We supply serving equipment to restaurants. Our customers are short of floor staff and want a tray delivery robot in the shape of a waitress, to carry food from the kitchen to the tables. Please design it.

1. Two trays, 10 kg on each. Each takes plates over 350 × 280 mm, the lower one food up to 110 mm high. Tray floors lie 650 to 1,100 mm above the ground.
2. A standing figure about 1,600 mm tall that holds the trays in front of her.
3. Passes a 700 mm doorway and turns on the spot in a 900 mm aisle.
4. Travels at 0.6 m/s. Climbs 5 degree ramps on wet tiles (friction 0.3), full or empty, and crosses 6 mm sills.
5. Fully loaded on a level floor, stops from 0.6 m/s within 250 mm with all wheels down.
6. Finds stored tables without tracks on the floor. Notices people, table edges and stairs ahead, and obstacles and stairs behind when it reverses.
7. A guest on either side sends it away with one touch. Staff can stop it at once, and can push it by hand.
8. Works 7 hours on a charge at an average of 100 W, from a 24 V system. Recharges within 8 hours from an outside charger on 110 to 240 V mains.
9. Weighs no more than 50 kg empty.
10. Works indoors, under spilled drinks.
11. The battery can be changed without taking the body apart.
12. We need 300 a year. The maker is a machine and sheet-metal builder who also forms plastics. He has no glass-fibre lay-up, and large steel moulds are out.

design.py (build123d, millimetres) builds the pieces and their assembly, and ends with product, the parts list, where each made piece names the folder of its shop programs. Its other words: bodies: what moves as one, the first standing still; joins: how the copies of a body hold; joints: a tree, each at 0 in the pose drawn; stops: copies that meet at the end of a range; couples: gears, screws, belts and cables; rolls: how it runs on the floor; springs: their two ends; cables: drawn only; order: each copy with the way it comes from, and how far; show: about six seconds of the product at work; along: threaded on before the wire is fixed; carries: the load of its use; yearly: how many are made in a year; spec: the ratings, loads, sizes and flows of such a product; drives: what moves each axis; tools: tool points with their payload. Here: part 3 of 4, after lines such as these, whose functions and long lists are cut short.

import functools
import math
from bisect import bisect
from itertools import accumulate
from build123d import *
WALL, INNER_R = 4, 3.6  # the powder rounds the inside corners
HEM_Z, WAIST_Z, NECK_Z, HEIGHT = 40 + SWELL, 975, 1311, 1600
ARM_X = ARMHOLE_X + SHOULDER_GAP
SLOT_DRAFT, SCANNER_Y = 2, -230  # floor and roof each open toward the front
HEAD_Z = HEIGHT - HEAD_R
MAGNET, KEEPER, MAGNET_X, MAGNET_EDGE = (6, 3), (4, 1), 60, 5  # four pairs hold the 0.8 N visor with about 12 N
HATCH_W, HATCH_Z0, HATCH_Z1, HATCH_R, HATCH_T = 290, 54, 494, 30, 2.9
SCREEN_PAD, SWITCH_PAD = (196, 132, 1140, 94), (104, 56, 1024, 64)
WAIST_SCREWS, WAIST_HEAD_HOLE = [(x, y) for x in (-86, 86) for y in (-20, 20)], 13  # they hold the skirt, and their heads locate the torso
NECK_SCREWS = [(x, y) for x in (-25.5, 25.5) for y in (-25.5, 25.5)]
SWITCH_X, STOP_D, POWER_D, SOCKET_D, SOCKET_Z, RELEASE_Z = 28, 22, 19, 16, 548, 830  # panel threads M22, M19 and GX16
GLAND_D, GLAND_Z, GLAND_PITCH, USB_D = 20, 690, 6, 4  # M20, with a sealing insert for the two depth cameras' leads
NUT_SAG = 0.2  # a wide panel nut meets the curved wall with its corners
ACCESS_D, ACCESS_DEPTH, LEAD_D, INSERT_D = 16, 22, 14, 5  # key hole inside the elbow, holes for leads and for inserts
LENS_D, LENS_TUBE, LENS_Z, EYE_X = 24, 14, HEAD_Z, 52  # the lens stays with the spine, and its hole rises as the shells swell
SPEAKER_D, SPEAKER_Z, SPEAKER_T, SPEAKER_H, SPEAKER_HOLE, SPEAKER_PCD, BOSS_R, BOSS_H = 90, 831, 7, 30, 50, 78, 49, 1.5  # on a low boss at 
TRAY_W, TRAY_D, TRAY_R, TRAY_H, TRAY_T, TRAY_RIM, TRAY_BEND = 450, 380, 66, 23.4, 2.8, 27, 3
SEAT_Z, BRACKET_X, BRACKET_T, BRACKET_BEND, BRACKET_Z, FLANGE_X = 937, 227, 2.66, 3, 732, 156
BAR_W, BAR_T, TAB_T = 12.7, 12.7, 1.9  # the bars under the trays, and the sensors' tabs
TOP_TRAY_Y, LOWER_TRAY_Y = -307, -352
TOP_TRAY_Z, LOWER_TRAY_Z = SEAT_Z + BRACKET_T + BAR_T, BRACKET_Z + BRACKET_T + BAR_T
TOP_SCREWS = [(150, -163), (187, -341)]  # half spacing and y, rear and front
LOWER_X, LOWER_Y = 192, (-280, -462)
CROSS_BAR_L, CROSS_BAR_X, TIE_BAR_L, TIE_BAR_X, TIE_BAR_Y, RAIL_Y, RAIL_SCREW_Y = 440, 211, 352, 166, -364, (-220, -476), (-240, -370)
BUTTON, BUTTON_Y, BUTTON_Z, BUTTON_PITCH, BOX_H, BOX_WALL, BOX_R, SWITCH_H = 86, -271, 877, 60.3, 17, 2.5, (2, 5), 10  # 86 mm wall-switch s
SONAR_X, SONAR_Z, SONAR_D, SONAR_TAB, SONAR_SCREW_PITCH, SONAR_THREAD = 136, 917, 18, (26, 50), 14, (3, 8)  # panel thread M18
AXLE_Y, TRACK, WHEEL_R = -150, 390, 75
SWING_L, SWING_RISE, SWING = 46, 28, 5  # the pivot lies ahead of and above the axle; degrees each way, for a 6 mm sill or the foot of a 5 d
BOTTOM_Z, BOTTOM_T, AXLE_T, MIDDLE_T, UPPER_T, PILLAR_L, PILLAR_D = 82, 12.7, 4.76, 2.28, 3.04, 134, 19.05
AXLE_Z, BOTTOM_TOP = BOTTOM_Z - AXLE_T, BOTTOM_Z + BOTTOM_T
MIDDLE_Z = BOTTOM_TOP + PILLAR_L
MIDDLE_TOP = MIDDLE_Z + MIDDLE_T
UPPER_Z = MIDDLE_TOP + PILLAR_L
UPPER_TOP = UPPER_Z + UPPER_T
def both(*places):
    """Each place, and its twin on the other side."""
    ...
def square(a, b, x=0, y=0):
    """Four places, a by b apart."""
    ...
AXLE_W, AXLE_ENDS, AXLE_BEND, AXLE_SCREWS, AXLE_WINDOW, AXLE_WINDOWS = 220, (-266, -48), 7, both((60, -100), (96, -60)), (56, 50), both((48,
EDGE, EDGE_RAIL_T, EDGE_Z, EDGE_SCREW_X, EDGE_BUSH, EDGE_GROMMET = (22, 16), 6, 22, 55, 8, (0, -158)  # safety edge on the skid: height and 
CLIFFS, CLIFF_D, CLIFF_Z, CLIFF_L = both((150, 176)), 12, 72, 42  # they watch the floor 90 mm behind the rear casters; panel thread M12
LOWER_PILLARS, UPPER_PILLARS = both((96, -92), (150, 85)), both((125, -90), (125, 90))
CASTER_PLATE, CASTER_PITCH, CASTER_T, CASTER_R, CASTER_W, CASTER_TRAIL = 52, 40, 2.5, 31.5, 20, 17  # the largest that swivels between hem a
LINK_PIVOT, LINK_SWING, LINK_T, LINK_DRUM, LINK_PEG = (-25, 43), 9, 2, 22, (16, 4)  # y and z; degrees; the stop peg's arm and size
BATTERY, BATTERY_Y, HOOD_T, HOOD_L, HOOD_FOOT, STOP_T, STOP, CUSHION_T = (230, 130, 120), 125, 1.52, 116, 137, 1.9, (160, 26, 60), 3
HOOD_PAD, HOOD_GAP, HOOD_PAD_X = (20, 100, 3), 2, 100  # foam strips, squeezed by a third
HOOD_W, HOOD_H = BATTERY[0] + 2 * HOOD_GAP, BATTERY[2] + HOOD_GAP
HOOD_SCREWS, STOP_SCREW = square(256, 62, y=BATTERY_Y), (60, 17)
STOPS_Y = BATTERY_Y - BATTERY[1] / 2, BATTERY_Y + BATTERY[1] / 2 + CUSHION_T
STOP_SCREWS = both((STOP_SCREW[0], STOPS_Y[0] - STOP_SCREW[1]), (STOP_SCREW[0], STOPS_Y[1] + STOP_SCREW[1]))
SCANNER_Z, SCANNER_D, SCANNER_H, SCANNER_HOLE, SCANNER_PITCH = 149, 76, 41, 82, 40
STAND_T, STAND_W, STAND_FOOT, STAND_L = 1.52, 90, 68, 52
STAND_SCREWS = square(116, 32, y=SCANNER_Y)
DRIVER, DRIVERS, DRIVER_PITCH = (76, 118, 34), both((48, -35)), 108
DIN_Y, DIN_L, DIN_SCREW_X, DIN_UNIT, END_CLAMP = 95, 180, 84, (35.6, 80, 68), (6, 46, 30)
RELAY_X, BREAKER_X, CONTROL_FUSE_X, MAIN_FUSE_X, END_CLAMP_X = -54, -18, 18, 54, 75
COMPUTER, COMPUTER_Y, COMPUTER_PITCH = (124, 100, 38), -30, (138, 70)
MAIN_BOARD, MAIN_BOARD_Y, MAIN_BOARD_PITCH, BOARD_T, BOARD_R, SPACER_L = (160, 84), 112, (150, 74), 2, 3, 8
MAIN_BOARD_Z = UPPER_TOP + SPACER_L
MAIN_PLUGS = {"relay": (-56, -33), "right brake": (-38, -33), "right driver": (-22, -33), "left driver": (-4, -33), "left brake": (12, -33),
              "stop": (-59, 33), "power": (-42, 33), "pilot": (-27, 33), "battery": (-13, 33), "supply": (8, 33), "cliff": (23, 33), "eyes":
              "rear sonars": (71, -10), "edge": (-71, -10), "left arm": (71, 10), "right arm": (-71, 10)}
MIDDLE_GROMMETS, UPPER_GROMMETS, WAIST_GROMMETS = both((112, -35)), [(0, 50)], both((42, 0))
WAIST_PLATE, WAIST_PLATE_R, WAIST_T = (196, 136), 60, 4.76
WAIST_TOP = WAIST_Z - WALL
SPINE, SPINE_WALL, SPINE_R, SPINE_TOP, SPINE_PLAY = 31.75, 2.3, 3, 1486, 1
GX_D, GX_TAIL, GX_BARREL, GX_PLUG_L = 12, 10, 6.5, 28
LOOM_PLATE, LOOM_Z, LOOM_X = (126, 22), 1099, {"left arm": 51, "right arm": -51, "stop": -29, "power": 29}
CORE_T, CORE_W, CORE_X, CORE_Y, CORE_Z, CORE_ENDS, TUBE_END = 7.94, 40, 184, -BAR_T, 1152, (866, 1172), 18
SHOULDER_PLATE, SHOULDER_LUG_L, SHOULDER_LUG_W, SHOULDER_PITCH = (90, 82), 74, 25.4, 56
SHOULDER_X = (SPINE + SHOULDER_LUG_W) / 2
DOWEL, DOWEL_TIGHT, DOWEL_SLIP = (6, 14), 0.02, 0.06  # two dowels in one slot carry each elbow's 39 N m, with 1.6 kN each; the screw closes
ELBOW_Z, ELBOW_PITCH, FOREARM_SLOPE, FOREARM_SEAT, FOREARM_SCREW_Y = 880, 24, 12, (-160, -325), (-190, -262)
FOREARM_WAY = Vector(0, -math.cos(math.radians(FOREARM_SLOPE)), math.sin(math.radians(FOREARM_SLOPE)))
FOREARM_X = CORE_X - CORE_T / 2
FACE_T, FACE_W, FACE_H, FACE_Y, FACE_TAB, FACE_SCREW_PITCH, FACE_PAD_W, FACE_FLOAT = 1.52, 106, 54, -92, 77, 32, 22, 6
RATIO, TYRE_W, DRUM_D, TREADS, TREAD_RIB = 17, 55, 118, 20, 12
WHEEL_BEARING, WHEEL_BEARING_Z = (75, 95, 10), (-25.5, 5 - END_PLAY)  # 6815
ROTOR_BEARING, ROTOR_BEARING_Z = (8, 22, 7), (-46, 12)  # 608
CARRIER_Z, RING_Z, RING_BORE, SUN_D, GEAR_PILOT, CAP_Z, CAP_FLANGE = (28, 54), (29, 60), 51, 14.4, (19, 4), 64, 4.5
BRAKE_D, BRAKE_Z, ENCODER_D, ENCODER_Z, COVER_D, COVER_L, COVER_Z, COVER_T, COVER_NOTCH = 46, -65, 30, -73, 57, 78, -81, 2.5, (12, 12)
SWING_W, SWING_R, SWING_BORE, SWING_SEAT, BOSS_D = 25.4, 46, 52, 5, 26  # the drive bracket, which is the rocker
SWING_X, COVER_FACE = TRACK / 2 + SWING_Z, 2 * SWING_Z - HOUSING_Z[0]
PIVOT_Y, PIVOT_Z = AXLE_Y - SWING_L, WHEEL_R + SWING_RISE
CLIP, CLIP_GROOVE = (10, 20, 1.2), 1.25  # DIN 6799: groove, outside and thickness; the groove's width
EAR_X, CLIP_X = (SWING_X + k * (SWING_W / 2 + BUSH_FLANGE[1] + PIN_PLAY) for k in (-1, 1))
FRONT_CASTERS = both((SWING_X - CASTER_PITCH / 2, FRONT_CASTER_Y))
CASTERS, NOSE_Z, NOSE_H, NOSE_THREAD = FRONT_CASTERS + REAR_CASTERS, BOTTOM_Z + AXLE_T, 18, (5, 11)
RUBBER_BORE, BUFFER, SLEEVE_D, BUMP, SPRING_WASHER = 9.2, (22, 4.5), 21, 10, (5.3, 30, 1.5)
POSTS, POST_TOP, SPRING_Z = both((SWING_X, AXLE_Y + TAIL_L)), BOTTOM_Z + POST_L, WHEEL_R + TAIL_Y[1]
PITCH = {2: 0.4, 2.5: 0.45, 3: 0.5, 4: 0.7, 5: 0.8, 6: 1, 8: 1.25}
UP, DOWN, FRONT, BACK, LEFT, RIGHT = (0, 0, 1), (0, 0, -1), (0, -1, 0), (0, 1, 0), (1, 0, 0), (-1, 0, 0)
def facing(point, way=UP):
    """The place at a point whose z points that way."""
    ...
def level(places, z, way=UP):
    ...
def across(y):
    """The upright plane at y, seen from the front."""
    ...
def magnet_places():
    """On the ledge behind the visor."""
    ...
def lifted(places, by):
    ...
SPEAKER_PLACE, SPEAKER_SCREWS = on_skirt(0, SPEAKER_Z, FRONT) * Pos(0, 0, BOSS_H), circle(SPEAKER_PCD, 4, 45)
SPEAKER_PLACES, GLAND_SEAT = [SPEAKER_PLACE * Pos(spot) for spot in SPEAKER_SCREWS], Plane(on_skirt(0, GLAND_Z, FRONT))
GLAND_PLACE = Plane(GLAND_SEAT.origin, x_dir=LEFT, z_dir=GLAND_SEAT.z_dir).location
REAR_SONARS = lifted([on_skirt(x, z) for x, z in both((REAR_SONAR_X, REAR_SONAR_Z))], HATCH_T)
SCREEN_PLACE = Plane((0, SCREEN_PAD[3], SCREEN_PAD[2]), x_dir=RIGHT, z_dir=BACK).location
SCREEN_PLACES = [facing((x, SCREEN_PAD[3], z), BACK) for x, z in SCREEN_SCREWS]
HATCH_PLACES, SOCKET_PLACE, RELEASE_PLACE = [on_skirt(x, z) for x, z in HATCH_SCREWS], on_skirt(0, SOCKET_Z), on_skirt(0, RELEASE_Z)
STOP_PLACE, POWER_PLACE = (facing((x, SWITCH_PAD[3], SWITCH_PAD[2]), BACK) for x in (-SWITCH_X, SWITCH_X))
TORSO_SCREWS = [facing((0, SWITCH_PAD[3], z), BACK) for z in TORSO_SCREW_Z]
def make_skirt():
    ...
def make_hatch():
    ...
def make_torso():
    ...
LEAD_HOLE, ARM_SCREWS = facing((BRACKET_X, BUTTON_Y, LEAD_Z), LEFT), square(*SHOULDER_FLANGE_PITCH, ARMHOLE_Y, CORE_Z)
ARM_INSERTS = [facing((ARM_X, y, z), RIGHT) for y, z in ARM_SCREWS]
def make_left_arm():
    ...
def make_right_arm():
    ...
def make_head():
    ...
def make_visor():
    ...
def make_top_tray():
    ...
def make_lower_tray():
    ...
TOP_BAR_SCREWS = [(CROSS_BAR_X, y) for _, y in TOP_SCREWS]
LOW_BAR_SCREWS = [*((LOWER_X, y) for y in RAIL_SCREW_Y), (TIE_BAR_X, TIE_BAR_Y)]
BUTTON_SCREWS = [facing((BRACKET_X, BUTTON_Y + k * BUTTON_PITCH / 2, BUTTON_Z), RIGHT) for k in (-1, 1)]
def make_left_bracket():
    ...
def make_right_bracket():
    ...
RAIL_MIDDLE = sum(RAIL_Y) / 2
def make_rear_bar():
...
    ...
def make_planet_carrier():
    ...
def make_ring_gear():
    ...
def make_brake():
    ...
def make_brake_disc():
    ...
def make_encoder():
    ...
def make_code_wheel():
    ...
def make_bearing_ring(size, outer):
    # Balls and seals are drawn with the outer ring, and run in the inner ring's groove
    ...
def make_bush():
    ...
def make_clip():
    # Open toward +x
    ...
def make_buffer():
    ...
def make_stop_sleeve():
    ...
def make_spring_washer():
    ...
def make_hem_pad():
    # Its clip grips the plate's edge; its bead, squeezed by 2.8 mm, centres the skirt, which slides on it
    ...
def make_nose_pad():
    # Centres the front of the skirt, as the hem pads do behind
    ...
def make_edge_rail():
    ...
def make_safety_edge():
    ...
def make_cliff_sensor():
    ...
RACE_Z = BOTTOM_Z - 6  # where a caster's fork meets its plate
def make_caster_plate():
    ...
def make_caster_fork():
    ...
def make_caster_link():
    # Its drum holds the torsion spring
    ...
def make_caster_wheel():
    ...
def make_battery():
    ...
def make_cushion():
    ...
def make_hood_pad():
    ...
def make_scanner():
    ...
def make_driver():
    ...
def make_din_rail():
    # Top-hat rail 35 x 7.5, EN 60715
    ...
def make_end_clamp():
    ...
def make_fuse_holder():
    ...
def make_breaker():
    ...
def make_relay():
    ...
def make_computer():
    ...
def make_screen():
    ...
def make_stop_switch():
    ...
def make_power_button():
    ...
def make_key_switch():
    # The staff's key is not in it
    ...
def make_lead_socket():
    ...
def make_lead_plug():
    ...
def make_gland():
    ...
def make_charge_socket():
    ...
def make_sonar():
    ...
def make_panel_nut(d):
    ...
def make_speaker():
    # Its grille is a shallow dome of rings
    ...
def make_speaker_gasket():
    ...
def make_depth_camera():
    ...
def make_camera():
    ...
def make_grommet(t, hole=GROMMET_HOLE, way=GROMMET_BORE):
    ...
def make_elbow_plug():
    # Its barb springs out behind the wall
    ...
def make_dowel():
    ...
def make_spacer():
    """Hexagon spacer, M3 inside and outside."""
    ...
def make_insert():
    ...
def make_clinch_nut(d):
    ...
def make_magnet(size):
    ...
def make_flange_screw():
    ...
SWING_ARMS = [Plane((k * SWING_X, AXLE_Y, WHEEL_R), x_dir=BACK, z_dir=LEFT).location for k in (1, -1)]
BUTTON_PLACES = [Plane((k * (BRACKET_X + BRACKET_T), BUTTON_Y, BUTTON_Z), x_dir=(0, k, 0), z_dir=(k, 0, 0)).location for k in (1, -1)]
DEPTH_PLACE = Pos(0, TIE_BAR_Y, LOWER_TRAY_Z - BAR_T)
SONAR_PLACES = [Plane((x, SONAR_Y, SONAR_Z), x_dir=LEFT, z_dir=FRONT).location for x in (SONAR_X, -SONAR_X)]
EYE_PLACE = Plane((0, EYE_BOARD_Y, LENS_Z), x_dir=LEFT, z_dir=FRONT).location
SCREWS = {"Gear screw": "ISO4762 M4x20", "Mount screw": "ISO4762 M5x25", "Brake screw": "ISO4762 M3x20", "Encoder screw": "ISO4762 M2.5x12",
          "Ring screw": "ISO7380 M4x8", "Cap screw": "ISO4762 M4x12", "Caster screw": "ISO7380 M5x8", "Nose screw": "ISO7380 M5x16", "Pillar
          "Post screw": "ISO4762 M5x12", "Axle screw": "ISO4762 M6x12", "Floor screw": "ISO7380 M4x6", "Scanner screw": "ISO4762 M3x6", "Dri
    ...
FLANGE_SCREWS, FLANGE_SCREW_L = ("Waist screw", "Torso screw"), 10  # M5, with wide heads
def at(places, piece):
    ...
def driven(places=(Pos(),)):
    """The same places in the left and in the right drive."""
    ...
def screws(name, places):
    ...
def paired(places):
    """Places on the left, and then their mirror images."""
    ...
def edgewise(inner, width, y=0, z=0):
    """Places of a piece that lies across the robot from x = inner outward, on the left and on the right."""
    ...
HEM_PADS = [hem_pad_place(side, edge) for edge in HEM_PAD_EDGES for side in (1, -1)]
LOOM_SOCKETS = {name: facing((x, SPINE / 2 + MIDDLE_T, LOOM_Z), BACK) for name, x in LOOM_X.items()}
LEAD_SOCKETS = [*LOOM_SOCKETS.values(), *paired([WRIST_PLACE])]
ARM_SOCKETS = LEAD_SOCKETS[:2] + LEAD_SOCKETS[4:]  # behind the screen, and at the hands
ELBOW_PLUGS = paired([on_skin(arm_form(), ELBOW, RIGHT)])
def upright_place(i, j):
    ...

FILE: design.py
if __name__ == "__main__":
    head, hood = Pos(0, 0, HEAD_Z), Pos(0, BATTERY_Y, BOTTOM_TOP)
    casters, wheel_seats, rotor_seats = level(CASTERS, 0), [Pos(0, 0, z) for z in WHEEL_BEARING_Z], [Pos(0, 0, z) for z in ROTOR_BEARING_Z]
    bar_heads = [*level(both(*TOP_BAR_SCREWS), SEAT_Z, DOWN), *level(both(*LOW_BAR_SCREWS), BRACKET_Z, DOWN), *(DEPTH_PLACE * p for p in level(DEPTH_SCREWS, -TAB_T, DOWN))]
    bush_seats = [arm * place for arm in SWING_ARMS for place in (Pos(*PIVOT, SWING_W / 2), facing((*PIVOT, -SWING_W / 2), DOWN))]
    tray_heads = [*level(both(*TOP_SCREWS), TOP_TRAY_Z + TRAY_T), *level(both(*((LOWER_X, y) for y in LOWER_Y)), LOWER_TRAY_Z + TRAY_T)]
    pillar_heads = [*level(LOWER_PILLARS, BOTTOM_Z, DOWN), *level(LOWER_PILLARS, MIDDLE_TOP), *level(UPPER_PILLARS, MIDDLE_Z, DOWN), *level(UPPER_PILLARS, UPPER_TOP)]
    floor_heads = [*level(HOOD_SCREWS, BOTTOM_TOP + HOOD_T), *level(STOP_SCREWS, BOTTOM_TOP + STOP_T), *level(STAND_SCREWS, BOTTOM_Z + STAND_T)]
    behind = lambda places, t: [place * facing((0, 0, -t), DOWN) for place in places]
    keepers = [head * place for place in lifted(magnet_places(), -KEEPER[1] - 0.02)]
    assembly = Compound(children=[
        Pos(0, 0, BOTTOM_Z) * make_bottom_plate(),  # Bottom plate-1
        Pos(0, 0, MIDDLE_Z) * make_middle_plate(),  # Middle plate-1
        Pos(0, 0, UPPER_Z) * make_upper_plate(),  # Upper plate-1
        *at(level(LOWER_PILLARS, BOTTOM_TOP) + level(UPPER_PILLARS, MIDDLE_TOP), make_pillar()),  # Pillar
        *screws("Pillar screw", pillar_heads),  # Pillar screw
        *at(HEM_PADS, make_hem_pad()),  # Hem pad
        *at(level(CLIFFS, CLIFF_Z), make_cliff_sensor()),  # Cliff sensor
        *at(level(CLIFFS, BOTTOM_TOP), make_panel_nut(CLIFF_D)),  # Cliff sensor nut
        Pos() * make_axle_plate(),  # Axle plate-1
        *screws("Axle screw", level(AXLE_SCREWS, AXLE_Z, DOWN)),  # Axle screw
        NOSE_PAD_PLACE * make_nose_pad(),  # Nose pad-1
        EDGE_PLACE * make_edge_rail(),  # Edge rail-1
        EDGE_PLACE * make_safety_edge(),  # Safety edge-1
        *screws("Edge screw", [EDGE_PLACE * place for place in level(EDGE_SCREWS, -AXLE_T, DOWN)]),  # Edge screw
        Pos(*EDGE_GROMMET, AXLE_Z) * make_grommet(AXLE_T, LEAD_D, LEAD_D - 3),  # Edge grommet-1
        *at(level(POSTS, BOTTOM_Z), make_guide_post()),  # Guide post
        *screws("Post screw", level(POSTS, AXLE_Z, DOWN) + level(POSTS, POST_TOP + SPRING_WASHER[2])),  # Post screw
        *at(level(POSTS, BOTTOM_Z), make_buffer()),  # Buffer
        *at(level(POSTS, SPRING_Z + BUMP), make_stop_sleeve()),  # Stop sleeve
        *at(level(POSTS, SPRING_Z), make_spring()),  # Spring
        *at(level(POSTS, POST_TOP), make_spring_washer()),  # Spring washer
        facing((0, PIVOT_Y, PIVOT_Z), LEFT) * make_pivot_pin(),  # Pivot pin-1
        *at(edgewise(CLIP_X + (CLIP_GROOVE - CLIP[2]) / 2, CLIP[2], PIVOT_Y, PIVOT_Z), make_clip()),  # Pivot clip
        *at(bush_seats, make_bush()),  # Bush
        *at(SWING_ARMS, make_drive_bracket()),  # Drive bracket
        *at(driven(), make_motor_housing()),  # Motor housing
        *at(driven(), make_stator()),  # Stator
        *at(driven(), make_rotor()),  # Rotor
        *at(driven(), make_rotor_shaft()),  # Rotor shaft
        *at(driven(rotor_seats), make_bearing_ring(ROTOR_BEARING, False)),  # Rotor bearing inner
        *at(driven(rotor_seats), make_bearing_ring(ROTOR_BEARING, True)),  # Rotor bearing outer
        *at(driven(), make_end_shield()),  # End shield
        *at(driven(), make_sun_gear()),  # Sun gear
        *at(driven(), make_planet_carrier()),  # Planet carrier
        *at(driven(), make_ring_gear()),  # Ring gear
        *at(driven(wheel_seats), make_bearing_ring(WHEEL_BEARING, False)),  # Wheel bearing inner
        *at(driven(wheel_seats), make_bearing_ring(WHEEL_BEARING, True)),  # Wheel bearing outer
        *at(driven(), make_hub_drum()),  # Hub drum
        *at(driven(), make_hub_cap()),  # Hub cap
        *at(driven(), make_tyre()),  # Tyre
        *at(driven(), make_brake()),  # Brake
        *at(driven(), make_brake_disc()),  # Brake disc
        *at(driven(), make_encoder()),  # Encoder
        *at(driven(), make_code_wheel()),  # Code wheel
        *at(driven(), make_brake_cover()),  # Brake cover
        *screws("Gear screw", driven(level(GEAR_SCREWS, CARRIER_Z[0]))),  # Gear screw
        *screws("Mount screw", driven(level(MOUNT_SCREWS, COVER_FACE, DOWN))),  # Mount screw
        *screws("Cover screw", driven(level(COVER_SCREWS, COVER_FACE - COVER_T, DOWN))),  # Cover screw
        *screws("Brake screw", driven(level(BRAKE_SCREWS, BRAKE_Z, DOWN))),  # Brake screw
        *screws("Encoder screw", driven(level(ENCODER_SCREWS, ENCODER_Z, DOWN))),  # Encoder screw
        *screws("Ring screw", driven(level(RING_SCREWS, CAP_Z))),  # Ring screw
        *screws("Cap screw", driven(level(CAP_SCREWS, DRUM_END + CAP_FLANGE))),  # Cap screw
        *at(casters, make_caster_plate()),  # Caster plate
        *at(casters, make_caster_fork()),  # Caster fork
        *at(casters, make_caster_link()),  # Caster link
        *at([facing((x, y + CASTER_TRAIL, CASTER_R), LEFT) for x, y in CASTERS], make_caster_wheel()),  # Caster wheel
        *at([Pos(x, y, BOTTOM_Z) * Rot(0, 0, turn) for (x, y), turn in zip(FRONT_CASTERS, (0, 180))], make_caster_shoe()),  # Caster shoe
        *screws("Caster screw", level(FRONT_SCREWS + REAR_SCREWS, BOTTOM_Z - CASTER_T, DOWN)),  # Caster screw
        *screws("Nose screw", level(NOSE_SCREWS, BOTTOM_Z - CASTER_T, DOWN)),  # Nose screw
        hood * make_battery(),  # Battery-1
        hood * make_battery_hood(),  # Battery hood-1
        *at([hood * Pos(k * HOOD_PAD_X, 0, HOOD_H) for k in (1, -1)] + [hood * Pos(k * HOOD_W / 2, 0, HOOD_H / 2) * Rot(0, k * 90, 0) for k in (1, -1)], make_hood_pad()),  # Hood pad
        *at([Pos(0, STOPS_Y[0], BOTTOM_TOP) * Rot(0, 0, 180), Pos(0, STOPS_Y[1], BOTTOM_TOP)], make_battery_stop()),  # Battery stop
        Pos(0, STOPS_Y[1], BOTTOM_TOP + 12) * make_cushion(),  # Cushion-1
        Pos(0, SCANNER_Y, BOTTOM_Z) * make_scanner_stand(),  # Scanner stand-1
        Pos(0, SCANNER_Y, SCANNER_Z) * make_scanner(),  # Scanner-1
        *screws("Scanner screw", level(square(SCANNER_PITCH, SCANNER_PITCH, y=SCANNER_Y), SCANNER_Z - STAND_T, DOWN)),  # Scanner screw
        *screws("Floor screw", floor_heads),  # Floor screw
        *at(level(DRIVERS, MIDDLE_TOP), make_driver()),  # Servo driver
        *screws("Driver screw", level(DRIVER_SCREWS, MIDDLE_TOP + 3)),  # Driver screw
        Pos(0, DIN_Y, MIDDLE_TOP) * make_din_rail(),  # DIN rail-1
        *screws("Rail screw", level(DIN_SCREWS, MIDDLE_TOP + 1)),  # Rail screw
        Pos(RELAY_X, DIN_Y, MIDDLE_TOP) * make_relay(),  # Drive relay-1
        Pos(BREAKER_X, DIN_Y, MIDDLE_TOP) * make_breaker(),  # Breaker-1
        Pos(CONTROL_FUSE_X, DIN_Y, MIDDLE_TOP) * make_fuse_holder(),  # Control fuse-1
        Pos(MAIN_FUSE_X, DIN_Y, MIDDLE_TOP) * make_fuse_holder(),  # Fuse holder-1
        *at(level(both((END_CLAMP_X, DIN_Y)), MIDDLE_TOP), make_end_clamp()),  # End clamp
        *at(level(DRIVER_SCREWS + DIN_SCREWS, MIDDLE_Z, DOWN), make_clinch_nut(4)),  # Deck nut
        *at(behind(FACE_HOLES, FACE_T), make_clinch_nut(3)),  # Face nut
        *at(level(MIDDLE_GROMMETS, MIDDLE_Z), make_grommet(MIDDLE_T)),  # Middle grommet
        *at(level(UPPER_GROMMETS, UPPER_Z), make_grommet(UPPER_T)),  # Upper grommet
        *at(level(WAIST_GROMMETS, WAIST_TOP - WAIST_T), make_grommet(WAIST_T)),  # Waist grommet
        Pos(0, COMPUTER_Y, UPPER_TOP) * make_computer(),  # Computer-1
        *screws("Computer screw", level(COMPUTER_SCREWS, UPPER_TOP + 2)),  # Computer screw
        *at(level(MAIN_BOARD_SCREWS, UPPER_TOP) + FACE_HOLES, make_spacer()),  # Spacer
        Pos(0, MAIN_BOARD_Y, MAIN_BOARD_Z) * make_main_board(),  # Main board-1
        *screws("Board screw", lifted(level(MAIN_BOARD_SCREWS, UPPER_TOP) + FACE_HOLES, SPACER_L + BOARD_T)),  # Board screw
        *at([upright_place(i, j) for i, j in square(2, 2)], make_upright()),  # Upright
        Pos(0, 0, WAIST_TOP - WAIST_T) * make_waist_plate(),  # Waist plate-1
        Pos() * make_spine(),  # Spine-1
        across(SWITCH_PAD[3] - WALL).location * Pos(0, WAIST_TOP) * make_torso_lug(),  # Torso lug-1
        across(SPINE / 2 + CORE_T).location * Pos(0, CORE_Z) * make_shoulder_plate(),  # Shoulder plate-1
        across(SPINE / 2 + MIDDLE_T).location * Pos(0, LOOM_Z) * make_socket_plate(),  # Socket plate-1
        LOOM_SOCKETS["stop"] * make_lead_socket(),  # Stop socket-1
        LOOM_SOCKETS["power"] * make_lead_socket(),  # Power socket-1
        *at(ARM_SOCKETS, make_lead_socket()),  # Lead socket
        *at(lifted(LOOM_SOCKETS.values(), -MIDDLE_T - 3), make_panel_nut(GX_D)),  # Lead socket nut
        LOOM_SOCKETS["stop"] * make_lead_plug(),  # Stop plug-1
        LOOM_SOCKETS["power"] * make_lead_plug(),  # Power plug-1
        *at(ARM_SOCKETS, make_lead_plug()),  # Lead plug
        Pos(0, 0, NECK_Z + WALL) * make_neck_plate(),  # Neck plate-1
        Plane((0, -SPINE / 2, LENS_Z), x_dir=LEFT, z_dir=FRONT).location * make_face_pad(),  # Face pad-1
        Pos() * make_skirt(),  # Skirt-1
        *at(HATCH_PLACES + SPEAKER_PLACES + SCREEN_PLACES + paired(ARM_INSERTS), make_insert()),  # Insert
        SPEAKER_PLACE * make_speaker(),  # Speaker-1
        SPEAKER_PLACE * make_speaker_gasket(),  # Speaker gasket-1
        *screws("Speaker screw", lifted(SPEAKER_PLACES, SPEAKER_T - 4)),  # Speaker screw
        GLAND_PLACE * make_gland(),  # Gland-1
        GLAND_PLACE * Pos(0, 0, -WALL - NUT_SAG - 3) * make_panel_nut(GLAND_D),  # Gland nut-1
        Pos() * make_hatch(),  # Hatch-1
        *screws("Hatch screw", lifted(HATCH_PLACES, HATCH_T)),  # Hatch screw
        SOCKET_PLACE * make_charge_socket(),  # Charge socket-1
        SOCKET_PLACE * Pos(0, 0, -WALL - 3) * make_panel_nut(SOCKET_D),  # Socket nut-1
        RELEASE_PLACE * make_key_switch(),  # Release switch-1
        RELEASE_PLACE * Pos(0, 0, -WALL - NUT_SAG - 3) * make_panel_nut(POWER_D),  # Release switch nut-1
        *at(level(WAIST_SCREWS, WAIST_Z), make_flange_screw()),  # Waist screw
        Pos() * make_torso(),  # Torso-1
        *at(TORSO_SCREWS, make_flange_screw()),  # Torso screw
        STOP_PLACE * make_stop_switch(),  # Stop switch-1
        STOP_PLACE * Pos(0, 0, -WALL - 3) * make_panel_nut(STOP_D),  # Stop switch nut-1
        POWER_PLACE * make_power_button(),  # Power button-1
        POWER_PLACE * Pos(0, 0, -WALL - 3) * make_panel_nut(POWER_D),  # Power button nut-1
        SCREEN_PLACE * make_screen(),  # Touch screen-1
        *screws("Screen screw", lifted(SCREEN_PLACES, 4)),  # Screen screw
        Pos() * make_left_arm(),  # Left arm-1
        Pos() * make_right_arm(),  # Right arm-1
        Pos() * make_left_core(),  # Left arm core-1
        Pos() * make_right_core(),  # Right arm core-1
        *at([Pos(k * FOREARM_X, 0, 0) for k in (1, -1)], make_forearm_core()),  # Forearm core
        *at(edgewise(TUBE_END, CORE_X - TUBE_END, CORE_Y, CORE_Z), make_shoulder_tube()),  # Shoulder tube
        *at(edgewise(ARM_X - UPPER_T, UPPER_T, z=CORE_Z), make_shoulder_flange()),  # Shoulder flange
        *at([Plane((k * SHOULDER_X, SPINE / 2, CORE_Z), x_dir=UP, z_dir=FRONT).location for k in (1, -1)], make_shoulder_lug()),  # Shoulder lug
        *screws("Arm screw", paired(lifted(ARM_INSERTS, UPPER_T))),  # Arm screw
        *at(paired(lifted(DOWEL_SEATS, -CORE_T)), make_dowel()),  # Elbow dowel
        *screws("Elbow screw", paired(lifted([ELBOW_TAP], CORE_T))),  # Elbow screw
        *at(ELBOW_PLUGS, make_elbow_plug()),  # Elbow plug
        *screws("Shoulder screw", [facing((x, SPINE / 2 + CORE_T, z), BACK) for x, z in square(2 * SHOULDER_X, SHOULDER_PITCH, y=CORE_Z)]),  # Shoulder screw
        head * make_head(),  # Head-1
        head * make_visor(),  # Visor-1
        *at(keepers, make_magnet(KEEPER)),  # Visor magnet
        *at(lifted(keepers, -MAGNET[1]), make_magnet(MAGNET)),  # Head magnet
        *screws("Neck screw", level(NECK_SCREWS, NECK_Z - WALL, DOWN)),  # Neck screw
        Pos() * make_face_bracket(),  # Face bracket-1
        *screws("Face screw", lifted(FACE_SCREWS, FACE_T)),  # Face screw
        EYE_PLACE * make_eye_board(),  # Eye board-1
        EYE_PLACE * Pos(0, 0, BOARD_T) * make_camera(),  # Camera-1
        *screws("Camera screw", [EYE_PLACE * place for place in level(CAMERA_SCREWS, 0, DOWN)]),  # Camera screw
        Pos() * make_left_bracket(),  # Left bracket-1
        Pos() * make_right_bracket(),  # Right bracket-1
        *screws("Hand screw", level(both(*((FOREARM_X, y) for y in FOREARM_SCREW_Y)), SEAT_Z + BRACKET_T)),  # Hand screw
        *at(BUTTON_PLACES, make_button_box()),  # Button box
        *at(paired([LEAD_HOLE]), make_grommet(BRACKET_T + BOX_WALL, LEAD_D, LEAD_D - 3)),  # Lead grommet
        *at(lifted(BUTTON_PLACES, BOX_H), make_touch_switch()),  # Touch switch
        *at(lifted(BUTTON_PLACES, BOX_H), make_touch_glass()),  # Touch glass
        *screws("Button screw", paired(BUTTON_SCREWS)),  # Button screw
        Pos(0, TOP_SCREWS[0][1], TOP_TRAY_Z - BAR_T) * make_rear_bar(),  # Rear bar-1
        Pos(0, TOP_SCREWS[1][1], TOP_TRAY_Z - BAR_T) * make_front_bar(),  # Front bar-1
        *at(SONAR_PLACES, make_sonar_tab()),  # Sonar tab
        *screws("Tab screw", [place * hole for place in SONAR_PLACES for hole in level(SONAR_TAB_HOLES, TAB_T)]),  # Tab screw
        *at(lifted(SONAR_PLACES, TAB_T) + REAR_SONARS, make_sonar()),  # Sonar
        *at(lifted(SONAR_PLACES, -3) + lifted(REAR_SONARS, -HATCH_T - NUT_SAG - 3), make_panel_nut(SONAR_D)),  # Sonar nut
        Pos(0, TIE_BAR_Y, LOWER_TRAY_Z - BAR_T) * make_tie_bar(),  # Tie bar-1
        *at([Pos(k * LOWER_X, RAIL_MIDDLE, LOWER_TRAY_Z - BAR_T) * Rot(0, 0, 90) for k in (1, -1)], make_tray_rail()),  # Tray rail
        *screws("Bar screw", bar_heads),  # Bar screw
        DEPTH_PLACE * make_depth_tab(),  # Depth camera tab-1
        *at([DEPTH_PLACE * seat for seat in DEPTH_SEATS], make_depth_camera()),  # Depth camera
        *screws("Depth camera screw", behind([DEPTH_PLACE * hole for hole in DEPTH_HOLES], TAB_T)),  # Depth camera screw
        Pos(0, TOP_TRAY_Y, TOP_TRAY_Z) * make_top_tray(),  # Top tray-1
        Pos(0, LOWER_TRAY_Y, LOWER_TRAY_Z) * make_lower_tray(),  # Lower tray-1
        *screws("Tray screw", tray_heads),  # Tray screw
    ])


# ================================================================ product
def copies(name, first, last=None):
    return [f"{name}-{k}" for k in range(first, (last or first) + 1)]


def share(k, **counts):
    """The copies that belong to drive k: 0 is the left one."""
    return [c for name, n in counts.items() for c in copies(name.replace("_", " "), k * n + 1, k * n + n)]


def made(name, material, finish):
    return {name: {"folder": name.lower().replace(" ", "_"), "material": material, "finish": finish}}


def bought(name, what, finish, material, grams, threads=()):
    return {name: {"bought": what, "finish": finish, "material": material, "grams": grams, **({"threads": list(threads)} if threads else {})}}


def thread(d, x, y, z0, z1, male=False, pitch=None):
    return {"male": male, "d": d, "pitch": pitch or PITCH[d], "from": [x, y, z0], "to": [x, y, z1]}


def put(names, way=UP, travel=30, **more):
    return {"put": [names] if isinstance(names, str) else names, "from": list(way), "travel": travel, **more}


def lead(names, *path, **more):
    """Put in along several straight moves, given from its place outward."""
    return {"put": [names] if isinstance(names, str) else names, "path": [list(p) for p in path], **more}


def group(name, first, *steps):
    return {"group": name, "steps": [{"put": [first]}, *steps]}


SIDES = "left", "right"
MOTOR, GEARS = "frameless brushless motor 60 x 26, 24 V 160 W, 0.7 N m, 1.6 N m peak, with Hall sensors", f"two-stage planetary gearbox {RATIO}:1, ring output, 12 N m, 24 N m peak"
BRAKE, ENCODER = "spring-applied brake 24 V 6 W, 0.2 N m", "incremental encoder 1000 lines, 5 V"
CASTER, TOUCH = "spring-loaded swivel plate caster 63 mm, 50 kg, 7 mm travel from 300 N at 8 N/mm", "touch exit button 86 x 86, 12 V, lit"
EDGE_SWITCH = "safety edge 22 x 16 on its rail, cut to 160, normally closed contact, 24 V 1 A"
WHITE, BLACK, DARK, ALU, STEEL = "#f2f2ee paint", "black plastic", "dark grey paint", "aluminium 6061-T6", "mild steel S235"
PIECES = {
    **{k: v for n in ("Skirt", "Torso", "Left arm", "Right arm", "Head") for k, v in made(n, "PA6", WHITE).items()},
    **made("Hatch", "ABS", WHITE), **made("Visor", "acrylic", BLACK),
    **made("Top tray", "PP", "#f0eeee plastic"), **made("Lower tray", "PP", "#f0eeee plastic"),
    **{k: v for n in ("Left bracket", "Right bracket") for k, v in made(n, "aluminium 5052-H32", "aluminium").items()},
    **{k: v for n in ("Sonar tab", "Depth camera tab") for k, v in made(n, "stainless steel 304", "stainless steel").items()},
    **{k: v for n in ("Rear bar", "Front bar", "Tie bar", "Tray rail", "Button box", "Pillar", "Drive bracket", "Motor housing", "End shield", "Hub drum", "Hub cap")
       for k, v in made(n, ALU, "aluminium").items()},
    **{k: v for n in ("Bottom plate", "Middle plate", "Upper plate", "Upright", "Waist plate", "Spine", "Shoulder plate", "Socket plate", "Torso lug", "Face pad")
       for k, v in made(n, STEEL, DARK).items()},

    **made("Axle plate", "structural steel S355", DARK),
    # 10 kg on each tray sink the brackets 1 mm toward the hands, which lie 5 mm below them
    **{k: v for n in ("Left arm core", "Right arm core", "Forearm core") for k, v in made(n, "structural steel S355", "zinc steel").items()},
    **{k: v for n in ("Shoulder tube", "Shoulder lug", "Shoulder flange", "Neck plate", "Caster shoe", "Guide post") for k, v in made(n, STEEL, "zinc steel").items()},
    **{k: v for n in ("Battery hood", "Battery stop", "Scanner stand", "Face bracket") for k, v in made(n, "galvanised steel DX51D", "zinc steel").items()},
    **made("Pivot pin", "hardened shaft steel", "steel"), **made("Rotor shaft", "steel C45", "steel"), **made("Spring", "spring steel", "steel"),
    **made("Tyre", "rubber CR", "black rubber"), **made("Brake cover", "ABS", BLACK),
    **made("Main board", "FR4", "green plastic"), **made("Eye board", "FR4", "green plastic"),
    **bought("Stator", MOTOR, "copper", "steel", 310), **bought("Rotor", MOTOR, "steel", "steel", 105),
    **bought("Sun gear", GEARS, "steel", "steel", 28), **bought("Planet carrier", GEARS, "steel", "steel", 390),
    **bought("Ring gear", GEARS, "blackened steel", "steel", 235, [thread(4, x, y, RING_Z[1], RING_Z[1] - 5.5) for x, y in RING_SCREWS]),
    **bought("Brake", BRAKE, "blackened steel", "steel", 150, [thread(2.5, x, y, BRAKE_Z, BRAKE_Z + 6) for x, y in ENCODER_SCREWS]),
    **bought("Brake disc", BRAKE, "steel", "steel", 20),
    **bought("Encoder", ENCODER, BLACK, "PC", 10), **bought("Code wheel", ENCODER, "aluminium", "aluminium", 2),
    "Rotor bearing inner": {"bought": "BEARING 608"}, "Rotor bearing outer": {"bought": "BEARING 608"},
    **bought("Wheel bearing inner", "sealed ball bearing 6815-2RS C3, 75 x 95 x 10", "steel", "steel", 55),
    **bought("Wheel bearing outer", "sealed ball bearing 6815-2RS C3, 75 x 95 x 10", "steel", "steel", 90),
    **bought("Bush", "flanged sintered bronze bush 1/2 x 5/8 inch", "bronze", "sintered bronze", 10),
    "Pivot clip": {"bought": f"DIN6799 {CLIP[0]}"},
    **bought("Buffer", "rubber buffer ring 9.2 x 22 x 4.5", "black rubber", "rubber", 2),
    **bought("Stop sleeve", "rubber tube 9.2 x 21, cut to 56", "black rubber", "rubber", 19),
    **bought("Spring washer", "large washer 5.3 x 30 x 1.5", "zinc steel", "steel", 8),
    **bought("Hem pad", "clip-on edge trim for 13 mm plate with a hollow 16 mm bead, cut to 25", "black rubber", "rubber EPDM", 6),
    **bought("Nose pad", "self-adhesive hollow rubber strip 16 x 16, cut to 40", "black rubber", "rubber EPDM", 6),
    **bought("Caster plate", CASTER, "zinc steel", "steel", 85), **bought("Caster fork", CASTER, "zinc steel", "steel", 75),
    **bought("Caster link", CASTER, "zinc steel", "steel", 85), **bought("Caster wheel", CASTER, "dark grey plastic", "TPU", 70),
    **bought("Edge rail", EDGE_SWITCH, "aluminium", "aluminium", 45, [thread(4, x, y, 0, EDGE_RAIL_T) for x, y in EDGE_SCREWS]),
    **bought("Safety edge", EDGE_SWITCH, "grey rubber", "rubber EPDM", 25),
    **bought("Cliff sensor", "optical floor sensor M12 with background suppression, 12 V, 100 mm, NPN", "chrome", "brass", 20, [thread(CLIFF_D, 0, 0, 0, CLIFF_L - 8, True, 1)]),
    **bought("Battery", "lithium iron phosphate pack 24 V 32 Ah, 60 A, with protection board, thermistor, coulomb counter on RS485, and a fused charge port that blocks back-feed", "#2463b8 plastic", "PVC", 6500),
    **bought("Cushion", "self-adhesive foam pad 140 x 40 x 4", "black foam", "foam", 3),
    **bought("Hood pad", "self-adhesive foam strip 100 x 20 x 3", "black foam", "foam", 1),
    **bought("Scanner", "planar laser scanner 5 V 3 W, 25 m", BLACK, "ABS", 190, [thread(3, x, y, 0, 8) for x, y in square(SCANNER_PITCH, SCANNER_PITCH)]),
    **bought("Servo driver", "brushless servo driver 24 V, 10 A, 20 A peak, with enable input and RS485", "black paint", "aluminium", 270),
    **bought("DIN rail", "top-hat rail 35 x 7.5, EN 60715", "zinc steel", "steel", 65),
    **bought("Fuse holder", "two-pole rail fuse holder with 32 A fuses 10 x 38", "light grey plastic", "PA6", 110),
    **bought("Control fuse", "two-pole rail fuse holder with 6 A fuses 10 x 38", "light grey plastic", "PA6", 110),
    **bought("End clamp", "snap-on end bracket for 35 mm rail", "light grey plastic", "PA6", 7),
    **bought("Breaker", "two-pole DC circuit breaker 25 A, curve C", "light grey plastic", "PA6", 220),
    **bought("Drive relay", "two-pole DC contactor 40 A with mirror contact, coil 24 V 4 W", "light grey plastic", "PA6", 210),
    **{k: v for n, t in (("Middle", MIDDLE_T), ("Upper", UPPER_T), ("Waist", WAIST_T))
       for k, v in bought(f"{n} grommet", f"rubber grommet 28 x 22 for {t:.0f} mm sheet", "black rubber", "rubber", 3).items()},
    **bought("Lead grommet", "rubber grommet 14 x 11 for 5 mm sheet", "black rubber", "rubber", 1),
    **bought("Edge grommet", "rubber grommet 14 x 11 for 5 mm sheet", "black rubber", "rubber", 1),
    **bought("Gland", "split cable gland M20 x 1.5, IP67, with sealing washer and an insert for two 4 mm leads", "light grey plastic", "PA6", 12, [thread(GLAND_D, 0, 0, 0, -10, True, 1.5)]),
    **bought("Gland nut", "lock nut M20 x 1.5", "light grey plastic", "PA6", 2, [thread(GLAND_D, 0, 0, 0, 3, pitch=1.5)]),
    **bought("Speaker gasket", "self-adhesive closed-cell foam gasket 54 x 66 x 4", "black foam", "foam", 1),
    # Unlike numbers of pins, so that the stop's plug fits no other socket behind the screen
    **{k: v for n, pins in (("Lead", "five"), ("Stop", "six"), ("Power", "four")) for k, v in (
        bought(f"{n} socket", f"panel socket GX12, {pins} pins, 5 A", "chrome", "zinc", 6, [thread(GX_D, 0, 0, 0, -7, True, 1), thread(GX_D, 0, 0, 1.5, GX_BARREL, True, 1)])
        | bought(f"{n} plug", f"cable plug GX12, {pins} pins, 5 A", "chrome", "zinc", 10, [thread(GX_D, 0, 0, 2, GX_BARREL, pitch=1)])).items()},
    **bought("Elbow plug", "blanking plug for a 16 mm hole", "#f2f2ee plastic", "silicone", 1),
    **bought("Computer", "fanless navigation computer 9 to 36 V 15 W, with wireless network, inertial sensor and audio amplifier", "black paint", "aluminium", 600),
    **bought("Spacer", "hexagon spacer M3 x 8, male and female", "brass", "brass", 2, [thread(3, 0, 0, 0, -5, True), thread(3, 0, 0, SPACER_L, SPACER_L - 5.5)]),
    "Insert": {"bought": "INSERT M4x4"}, "Deck nut": {"bought": "CLINCH M4"}, "Elbow dowel": {"bought": "ISO2338 {}x{}".format(*DOWEL)}, "Face nut": {"bought": "CLINCH M3"},
    "Head magnet": {"bought": "MAGNET {}x{}".format(*MAGNET)}, "Visor magnet": {"bought": "MAGNET {}x{}".format(*KEEPER)},
    **{k: v for n in FLANGE_SCREWS for k, v in
       bought(n, f"flanged button head screw M5 x {FLANGE_SCREW_L}", "stainless steel", "stainless steel", 3, [thread(5, 0, 0, 0, -FLANGE_SCREW_L, True)]).items()},
    **bought("Touch screen", "7 inch touch screen 5 V 4 W", BLACK, "ABS", 330),
    **bought("Stop switch", "latching emergency stop switch 22 mm, three normally closed contacts, 10 A", "#c0281e plastic", "PA6", 45, [thread(STOP_D, 0, 0, 0, -14, True, 1)]),
    **{k: v for n, kind in (("Power button", "lit momentary push button"), ("Release switch", "spring-return key switch, two normally open contacts,"))
       for k, v in bought(n, f"{kind} 19 mm, 24 V 3 A", "stainless steel", "stainless steel", 22, [thread(POWER_D, 0, 0, 0, -14, True, 1)]).items()},
    **bought("Charge socket", "panel socket GX16, two poles and a pilot pin, 29.2 V 7 A", "chrome", "zinc", 14, [thread(SOCKET_D, 0, 0, 0, -11, True, 1)]),
    **{k: v for n, d in (("Stop switch", STOP_D), ("Power button", POWER_D), ("Release switch", POWER_D), ("Socket", SOCKET_D), ("Sonar", SONAR_D),
                         ("Lead socket", GX_D), ("Cliff sensor", CLIFF_D))
       for k, v in bought(f"{n} nut", f"panel nut M{d} x 1", "chrome", "brass", d / 4, [thread(d, 0, 0, 0, 3, pitch=1)]).items()},
    **bought("Sonar", "ultrasonic distance sensor M18, 12 V, 3 m, RS485", BLACK, "ABS", 25, [thread(SONAR_D, 0, 0, 0, -22, True, 1)]),
    **bought("Speaker", "waterproof panel loudspeaker 50 mm under a 90 mm grille, 4 ohm 10 W", BLACK, "steel", 150),
    **bought("Depth camera", "USB depth camera 5 V 2 W, 87 x 58 degrees, 0.2 to 4 m", BLACK, "aluminium", 72, [thread(3, x, y, 0, 5) for x, y in DEPTH_SCREWS]),
    **bought("Camera", "USB camera 5 V 1 W", BLACK, "ABS", 22, [thread(2, x, y, 0, 6) for x, y in CAMERA_SCREWS]),
    **bought("Touch switch", TOUCH, "aluminium", "aluminium", 90, [thread(4, x, y, BOX_WALL - BOX_H, BOX_WALL - BOX_H + 12) for x, y in BOX_SCREWS]),
    **bought("Touch glass", TOUCH, BLACK, "acrylic", 22),
    **{name: {"bought": size, **({"finish": "stainless steel"} if size.startswith("ISO7380") else {})} for name, size in SCREWS.items()},
}

BODIES, JOINTS, JOINS, STOPS, COUPLES, SPRINGS, ORDER, ROCKER_STEPS = {"frame": ["Bottom plate-1"]}, [], [], [], [], [], [], []
for k, side in enumerate(SIDES):
    n, sign, carriage = k + 1, 1 - 2 * k, f"{side} carriage"
    out, back, hub = (sign, 0, 0), (-sign, 0, 0), [sign * TRACK / 2, AXLE_Y, WHEEL_R]
    bushes = share(k, Bush=2)
    rotor_bearings = [[f"Rotor bearing {r}-{2 * k + i}" for r in ("inner", "outer")] for i in (1, 2)]
    wheel_bearings = [[f"Wheel bearing {r}-{2 * k + i}" for r in ("inner", "outer")] for i in (1, 2)]
    BODIES[carriage] = bushes + share(k, Drive_bracket=1, Motor_housing=1, Stator=1, End_shield=1, Planet_carrier=1, Brake=1, Encoder=1, Brake_cover=1,
                                      Rotor_bearing_outer=2, Wheel_bearing_inner=2, Gear_screw=4, Mount_screw=4, Brake_screw=3, Encoder_screw=2, Cover_screw=2,
                                      Caster_shoe=1, Caster_plate=1, Caster_screw=2, Nose_screw=2)
    BODIES[f"{side} wheel"] = share(k, Hub_drum=1, Hub_cap=1, Tyre=1, Ring_gear=1, Wheel_bearing_outer=2, Ring_screw=4, Cap_screw=6)
    BODIES[f"{side} rotor"] = share(k, Rotor_shaft=1, Rotor=1, Sun_gear=1, Brake_disc=1, Code_wheel=1, Rotor_bearing_inner=2)
    JOINTS += [{"name": f"{side} suspension", "type": "hinge", "on": "frame", "moves": carriage, "at": [sign * SWING_X, PIVOT_Y, PIVOT_Z],
                "axis": list(LEFT), "range": [-SWING, SWING]},  # it tilts only as the floor under tyre and caster does
               {"name": f"{side} wheel", "type": "hinge", "on": carriage, "moves": f"{side} wheel", "at": hub, "axis": list(LEFT)},
               {"name": f"{side} rotor", "type": "hinge", "on": carriage, "moves": f"{side} rotor", "at": hub, "axis": list(LEFT)}]
    STOPS += [{"joint": f"{side} suspension", "at": end, "between": [f"Drive bracket-{n}", f"{stop}-{n}"]} for end, stop in ((-SWING, "Buffer"), (SWING, "Stop sleeve"))]
    COUPLES.append({"follows": f"{side} rotor", "drive": f"{side} wheel", "ratio": -RATIO, "between": [f"Sun gear-{n}", f"Ring gear-{n}"], "unit": True})
    SPRINGS.append({"copy": f"Spring-{n}", "from": [carriage, [*POSTS[k], SPRING_Z]], "to": ["frame", [*POSTS[k], POST_TOP]]})
    JOINS += [[f"Stator-{n}", f"Motor housing-{n}", "glue"], [f"Rotor-{n}", f"Rotor shaft-{n}", "glue"], [f"Tyre-{n}", f"Hub drum-{n}", "glue"],
              [rotor_bearings[0][1], f"Motor housing-{n}", "press"], [rotor_bearings[1][1], f"End shield-{n}", "press"],
              *([inner, f"Rotor shaft-{n}", "press"] for inner, _ in rotor_bearings),
              *([outer, f"Hub drum-{n}", "press"] for _, outer in wheel_bearings),
              *([f"{part}-{n}", f"Rotor shaft-{n}", "glue"] for part in ("Sun gear", "Brake disc", "Code wheel")),  # retaining compound; the flats drive
              # The brake's disc floats on a hub, and the two are drawn as one
              *([bush, f"Drive bracket-{n}", "press"] for bush in bushes), [f"Pivot clip-{n}", "Pivot pin-1", "snap"],
              *([f"{part}-{n}", f"Guide post-{n}", "press"] for part in ("Buffer", "Stop sleeve"))]
    ORDER += [group(f"{side} rotor", f"Rotor shaft-{n}", put(f"Rotor-{n}", out, 65)),
              group(f"{side} shield", f"End shield-{n}", put(rotor_bearings[1], back, 12)),
              group(f"{side} hub", f"Hub drum-{n}", put(f"Tyre-{n}", out, 60), put(wheel_bearings[0], back, 15), put(wheel_bearings[1], out, 30)),
              group(f"{side} rocker", f"Drive bracket-{n}", put(bushes[0], LEFT, 20), put(bushes[1], RIGHT, 20)),
              group(f"{side} drive", f"Motor housing-{n}", put(rotor_bearings[0], out, 70), put(f"Stator-{n}", out, 45), put(f"@{side} rotor", out, 95),
                    put(f"@{side} hub", out, 70), put(f"@{side} shield", out, 35),
                    put(share(k, Sun_gear=1, Planet_carrier=1, Ring_gear=1), out, 20), put(share(k, Gear_screw=4), out, 60),
                    put(f"Hub cap-{n}", out, 45), put(share(k, Cap_screw=6, Ring_screw=4), out, 50),
                    put(share(k, Brake=1, Brake_disc=1), back), put(share(k, Brake_screw=3), back), put(share(k, Encoder=1, Code_wheel=1), back, 15),
                    put(share(k, Encoder_screw=2), back, 20), put(f"@{side} rocker", back, 40), put(share(k, Mount_screw=4), back, 50),
                    put(f"Brake cover-{n}", back, 15), put(share(k, Cover_screw=2), back, 30),
                    put(f"Caster shoe-{n}", DOWN, 90), put(share(k, Caster_plate=1, Caster_fork=1, Caster_link=1, Caster_wheel=1), DOWN, 90),
                    put(share(k, Caster_screw=2, Nose_screw=2), DOWN, 90))]
    ROCKER_STEPS += [put(f"@{side} drive", out, 70), put(f"Pivot clip-{n}", FRONT, 80), put(f"Buffer-{n}", BACK, 50), put(f"Guide post-{n}", UP, 90),
                     put(f"Post screw-{n}", DOWN, 80), put(f"Stop sleeve-{n}", UP, 85), put(f"Spring-{n}", UP, 95), put(f"Spring washer-{n}"), put(f"Post screw-{n + 2}")]
for n, ((x, y), holder) in enumerate(zip(CASTERS, ("left carriage", "right carriage", "frame", "frame")), 1):
    BODIES |= {f"caster {part} {n}": [f"Caster {part}-{n}"] for part in ("fork", "link", "wheel")}
    JOINTS += [{"name": f"caster swivel {n}", "type": "hinge", "on": holder, "moves": f"caster fork {n}", "at": [x, y, RACE_Z], "axis": list(UP)},
               {"name": f"caster spring {n}", "type": "hinge", "on": f"caster fork {n}", "moves": f"caster link {n}", "at": [x, y + LINK_PIVOT[0], LINK_PIVOT[1]],
                "axis": list(LEFT), "range": [0, LINK_SWING], "holds_by": [f"Caster link-{n}", f"Caster fork-{n}"]},  # the caster's own spring presses the link on its stop
               {"name": f"caster wheel {n}", "type": "hinge", "on": f"caster link {n}", "moves": f"caster wheel {n}", "at": [x, y + CASTER_TRAIL, CASTER_R], "axis": list(LEFT)}]
    STOPS += [{"joint": f"caster spring {n}", "at": end, "between": [f"Caster link-{n}", f"Caster fork-{n}"]} for end in (0, LINK_SWING)]

ON_RAIL = ["Fuse holder-1", "Control fuse-1", "Breaker-1", "Drive relay-1", *copies("End clamp", 1, 2)]
DECK_NUTS, INSERTS = copies("Deck nut", 1, 6), {"Skirt-1": (1, 10), "Torso-1": (11, 14), "Left arm-1": (15, 18), "Right arm-1": (19, 22)}
JOINS += [*([upright, plate, "weld"] for upright in copies("Upright", 1, 4) for plate in ("Upper plate-1", "Waist plate-1")),
          *([part, "Spine-1", "weld"] for part in ("Waist plate-1", "Shoulder plate-1", "Socket plate-1", "Face pad-1")), ["Torso lug-1", "Waist plate-1", "weld"],
          *([unit, "DIN rail-1", "snap"] for unit in ON_RAIL), *([pad, "Bottom plate-1", "clamp"] for pad in copies("Hem pad", 1, 4)),
          *([nut, "Middle plate-1", "press"] for nut in DECK_NUTS), *([nut, "Face bracket-1", "press"] for nut in copies("Face nut", 1, 4)),
          *(join for n in range(1, 5) for join in ([f"Head magnet-{n}", "Head-1", "glue"], [f"Visor magnet-{n}", "Visor-1", "glue"],
                                                    [f"Visor magnet-{n}", f"Head magnet-{n}", "magnet"])),
          # The knurled inserts are melted in
          *([insert, shell, "press"] for shell, numbers in INSERTS.items() for insert in copies("Insert", *numbers)),
          *([pad, "Battery hood-1", "glue"] for pad in copies("Hood pad", 1, 4)), ["Cushion-1", "Battery stop-2", "glue"],
          ["Speaker gasket-1", "Speaker-1", "glue"], ["Nose pad-1", "Axle plate-1", "glue"], ["Pivot pin-1", "Axle plate-1", "glue"]]  # the shaft takes a wicking retaining compound

# The lead and its socket are fitted in each empty arm. Its core then goes in at the shoulder, tilted, and the forearm core slides down from the palm
CORE_TILT, CORE_TILT_Z, WRIST_WAYS = 10.5, 932, [Plane(place).z_dir for place in LEAD_SOCKETS[4:]]
for k, side in enumerate(SIDES):
    n, sign = k + 1, 1 - 2 * k
    shell, core, tube, inward = f"{side.title()} arm-1", f"{side.title()} arm core-1", f"Shoulder tube-{n}", (-sign, 0, 0)
    JOINS += [*([part, tube, "weld"] for part in (core, *share(k, Shoulder_flange=1, Shoulder_lug=1))),
              *([dowel, core, "press"] for dowel in share(k, Elbow_dowel=2)), [f"Elbow plug-{n}", shell, "snap"]]
    ORDER += [group(f"{side} core", core, put(tube, inward), lead(f"Shoulder flange-{n}", (0, 0, -50), (0, -80, 0)), put(f"Shoulder lug-{n}", BACK), put(share(k, Elbow_dowel=2), inward)),
              group(f"{side} arm", shell, put(copies("Insert", *INSERTS[shell]), inward, 10), put(f"Lead socket-{n + 2}", WRIST_WAYS[k], 20),
                    put(f"@{side} core", Vector(UP).rotate(Axis.Y, -sign * CORE_TILT), 400,
                        turn={"at": [sign * (CORE_X + CORE_T / 2), 0, CORE_TILT_Z], "axis": [0, -sign, 0], "angle": CORE_TILT}),
                    put(share(k, Arm_screw=4), inward, 150), put(f"Forearm core-{n}", FOREARM_WAY, 380),
                    put(f"Elbow screw-{n}", inward, 50), put(f"Elbow plug-{n}", Plane(ELBOW_PLUGS[k]).z_dir, 15)),
              group(f"{side} bracket", f"{side.title()} bracket-1", put(f"Button box-{n}", -Vector(inward)), put(f"Lead grommet-{n}", -Vector(inward)),
                    put(share(k, Touch_switch=1, Touch_glass=1), -Vector(inward)), put(share(k, Button_screw=2), inward, 90))]

HATCH_WAYS, MAGNET_WAYS = ([Plane(place).z_dir for place in places] for places in (HATCH_PLACES, magnet_places()))
SOCKET_WAY, RELEASE_WAY, SPEAKER_WAY, GLAND_WAY, EDGE_WAY = (Plane(place).z_dir for place in (SOCKET_PLACE, RELEASE_PLACE, SPEAKER_PLACE, GLAND_PLACE, EDGE_PLACE))
DEPTH_WAYS, REAR_SONAR_WAYS = ([Plane(place).z_dir for place in places] for places in (DEPTH_SEATS, REAR_SONARS))
# Nothing in the body is glued shut: tray frame, screen, arms, face, torso and skirt are unplugged and come off in that order, and leave the decks open
ORDER += [
    group("scanner", "Scanner stand-1", put("Scanner-1"), put(copies("Scanner screw", 1, 4), DOWN, 85)),
    group("axle", "Axle plate-1", put("Pivot pin-1", LEFT, 320), put(["Edge rail-1", "Safety edge-1"], EDGE_WAY), put(copies("Edge screw", 1, 2), -EDGE_WAY, 40),
          put("Nose pad-1", EDGE_WAY), put("Edge grommet-1"), put("@scanner", UP, 50), put(copies("Floor screw", 9, 12), UP, 120), *ROCKER_STEPS),
    group("hatch", "Hatch-1", *(step for n, way in enumerate(REAR_SONAR_WAYS, 3) for step in (put(f"Sonar-{n}", way, 40), put(f"Sonar nut-{n}", -way, 40)))),
    group("hood", "Battery hood-1", put(copies("Hood pad", 1, 4), BACK, 120)),
    group("battery lid", "Battery stop-2", put("Cushion-1", FRONT, 10)),
    group("middle deck", "Middle plate-1", put(DECK_NUTS, DOWN, 50),
          put(copies("Middle grommet", 1, 2)), put(copies("Servo driver", 1, 2)), put("DIN rail-1"),
          put(copies("Driver screw", 1, 4) + copies("Rail screw", 1, 2), UP, 45), put(ON_RAIL[:4]), put(ON_RAIL[4:]),
          put(copies("Pillar", 5, 8)), put(copies("Pillar screw", 9, 12), DOWN, 65)),
    group("mast", "Upper plate-1", put(copies("Upright", 1, 4)), put("Waist plate-1"), put("Spine-1"), put("Torso lug-1"), put("Shoulder plate-1", BACK, 140),
          put("Socket plate-1", BACK, 140), put("Face pad-1", FRONT), put([*copies("Lead socket", 1, 2), "Stop socket-1", "Power socket-1"], BACK), put(copies("Lead socket nut", 1, 4), FRONT, 50),
          put("Upper grommet-1", DOWN), put(copies("Waist grommet", 1, 2)), lead("Computer-1", (0, 0, 10), (0, -200, 0)),
          put(copies("Computer screw", 1, 4), UP, 45), put(copies("Spacer", 1, 4)), lead("Main board-1", (0, 0, 10), (0, 100, 0)), put(copies("Board screw", 1, 4))),
    group("skirt", "Skirt-1", *(put(f"Insert-{n}", way, 15) for n, way in enumerate(HATCH_WAYS, 1)), put(copies("Insert", 7, 10), SPEAKER_WAY, 15),
          put("Charge socket-1", SOCKET_WAY), put("Socket nut-1", -SOCKET_WAY, 20), put("Release switch-1", RELEASE_WAY, 45), put("Release switch nut-1", -RELEASE_WAY, 40),
          put("Gland-1", GLAND_WAY), put("Gland nut-1", -GLAND_WAY, 120)),
    group("speaker", "Speaker-1", put("Speaker gasket-1", -SPEAKER_WAY, 40)),
    group("eyes", "Eye board-1", put("Camera-1", FRONT), put(copies("Camera screw", 1, 2), BACK)),
    group("face", "Face bracket-1", put(copies("Face nut", 1, 4), BACK, 80), put(copies("Spacer", 5, 8), FRONT)),
    group("head", "Head-1", lead("Neck plate-1", (0, 0, 110), (0, -200, 0)), *(put(f"Head magnet-{n}", way, 15) for n, way in enumerate(MAGNET_WAYS, 1))),
    group("torso", "Torso-1", put(copies("Insert", *INSERTS["Torso-1"]), BACK, 10), put("@head"), put(copies("Neck screw", 1, 4), DOWN, 360),
          put(["Stop switch-1", "Power button-1"], BACK, 70), lead(["Stop switch nut-1", "Power button nut-1"], (0, -37, 0), (0, 0, -80))),
    group("visor", "Visor-1", *(put(f"Visor magnet-{n}", -way, 40) for n, way in enumerate(MAGNET_WAYS, 1))),
    group("front bar", "Front bar-1", put(copies("Sonar tab", 1, 2), FRONT), put(copies("Tab screw", 1, 4), FRONT), put(copies("Sonar", 1, 2), FRONT, 40),
          put(copies("Sonar nut", 1, 2), BACK, 40)),
    group("tray frame", "@left bracket", put(["Rear bar-1", "@front bar"], UP, 60), lead("@right bracket", (0, 0, -2), (-100, 0, 0)),
          put(copies("Bar screw", 1, 4), DOWN, 60), lead(["Tie bar-1", *copies("Tray rail", 1, 2)], (0, 0, 5), (0, -300, 0)), put("Depth camera tab-1", DOWN),
          put(copies("Bar screw", 5, 12), DOWN),
          *(step for k, way in enumerate(DEPTH_WAYS) for step in (put(f"Depth camera-{k + 1}", way, 60), put(share(k, Depth_camera_screw=2), -way, 60)))),
    {"put": ["Bottom plate-1"]},
    *(put(f"Hem pad-{n}", Plane(place).x_dir) for n, place in enumerate(HEM_PADS, 1)),
    put(copies("Cliff sensor", 1, 2), UP, 50), put(copies("Cliff sensor nut", 1, 2)),
    put(copies("Pillar", 1, 4)), put(copies("Pillar screw", 1, 4), DOWN, 75),
    put("Battery stop-1", UP, 150), put("@hood", UP, 150),
    put(copies("Floor screw", 1, 6), UP, 160), put("Battery-1", BACK, 190), put("@battery lid", BACK, 60),
    put(copies("Floor screw", 7, 8), UP, 160),
    put("@middle deck", UP, 60), put(copies("Pillar screw", 5, 8), UP, 170),
    put("@axle", DOWN, 220), put(copies("Axle screw", 1, 4), DOWN, 90),
    *(put([f"Caster {part}-{n}" for part in ("plate", "fork", "link", "wheel")], DOWN, 90) for n in (3, 4)),
    put(copies("Caster screw", 5, 12), DOWN, 90),
    put("@mast"), put(copies("Pillar screw", 13, 16), UP, 60),
    put("@skirt", UP, 1460), put(copies("Waist screw", 1, 4)),
    put("@speaker", SPEAKER_WAY, 50), put(copies("Speaker screw", 1, 4), SPEAKER_WAY),
    put("@torso", UP, 520), put(copies("Torso screw", 1, 2), BACK, 50),
    put("@face", FRONT, 130), put(copies("Face screw", 1, 2), FRONT, 140), put("@eyes", FRONT, 50), put(copies("Board screw", 5, 8), FRONT, 50),
    put("@visor", FRONT, 80),
    put("@left arm", LEFT, 150), put("@right arm", RIGHT, 150), put(copies("Shoulder screw", 1, 4), BACK, 100),
    lead([*copies("Lead plug", 1, 2), "Stop plug-1", "Power plug-1"], (0, 15, 0), (0, 0, 30), (0, 80, 0)),
    put("Touch screen-1", BACK), put(copies("Screen screw", 1, 4), BACK),
    lead("@tray frame", (0, 0, 2), (0, -260, 0)), put(copies("Hand screw", 1, 4)), *(put(f"Lead plug-{n}", way) for n, way in enumerate(WRIST_WAYS, 3)),
    lead("Lower tray-1", (0, 0, 5), (0, -380, 0)), put(copies("Tray screw", 7, 8)),
    lead(copies("Tray screw", 5, 6), (0, 0, 40), (0, -300, 0)), lead("Top tray-1", (0, 0, 5), (0, -400, 0)), put(copies("Tray screw", 1, 4)),
    put("@hatch", BACK, 100), *(put(f"Hatch screw-{n}", way) for n, way in enumerate(HATCH_WAYS, 1)),
]


def cable(d, colour, *corners, moving=None, upto=1):
    """A cable through corner points, bent at 3.5 diameters; up to corner 'upto' it rides on the moving body."""
    points = [Vector(c) for c in corners]
    ways = [(b - a).normalized() for a, b in zip(points, points[1:])]
    marks = [(0, points[0], ways[0])]
    for i, (p, a, b) in enumerate(zip(points[1:], ways, ways[1:]), 1):
        reach = max(3.5 * d * math.tan(math.radians(a.get_angle(b)) / 2), 2 * d)
        marks += [(i, p - a * reach, a), (i, p + b * reach, b)]
    marks.append((len(points), points[-1], ways[-1]))
    return {"d": d, "finish": f"{colour} rubber",
            "through": [[moving if moving and i < upto else "frame", [round(v, 1) for v in p], [round(v, 3) for v in way]] for i, p, way in marks]}


def plug(name, *heights):
    """The main board's socket of that name, and points straight above it."""
    x, y = MAIN_PLUGS[name]
    return [(x, MAIN_BOARD_Y + y, z) for z in (MAIN_BOARD_Z + BOARD_T, *heights)]


def port(x, y):
    """The computer's socket at x, and a point straight behind it."""
    return [(x, COMPUTER_Y + COMPUTER[1] / 2 + 2, UPPER_TOP + 16), (x, y, UPPER_TOP + 16)]
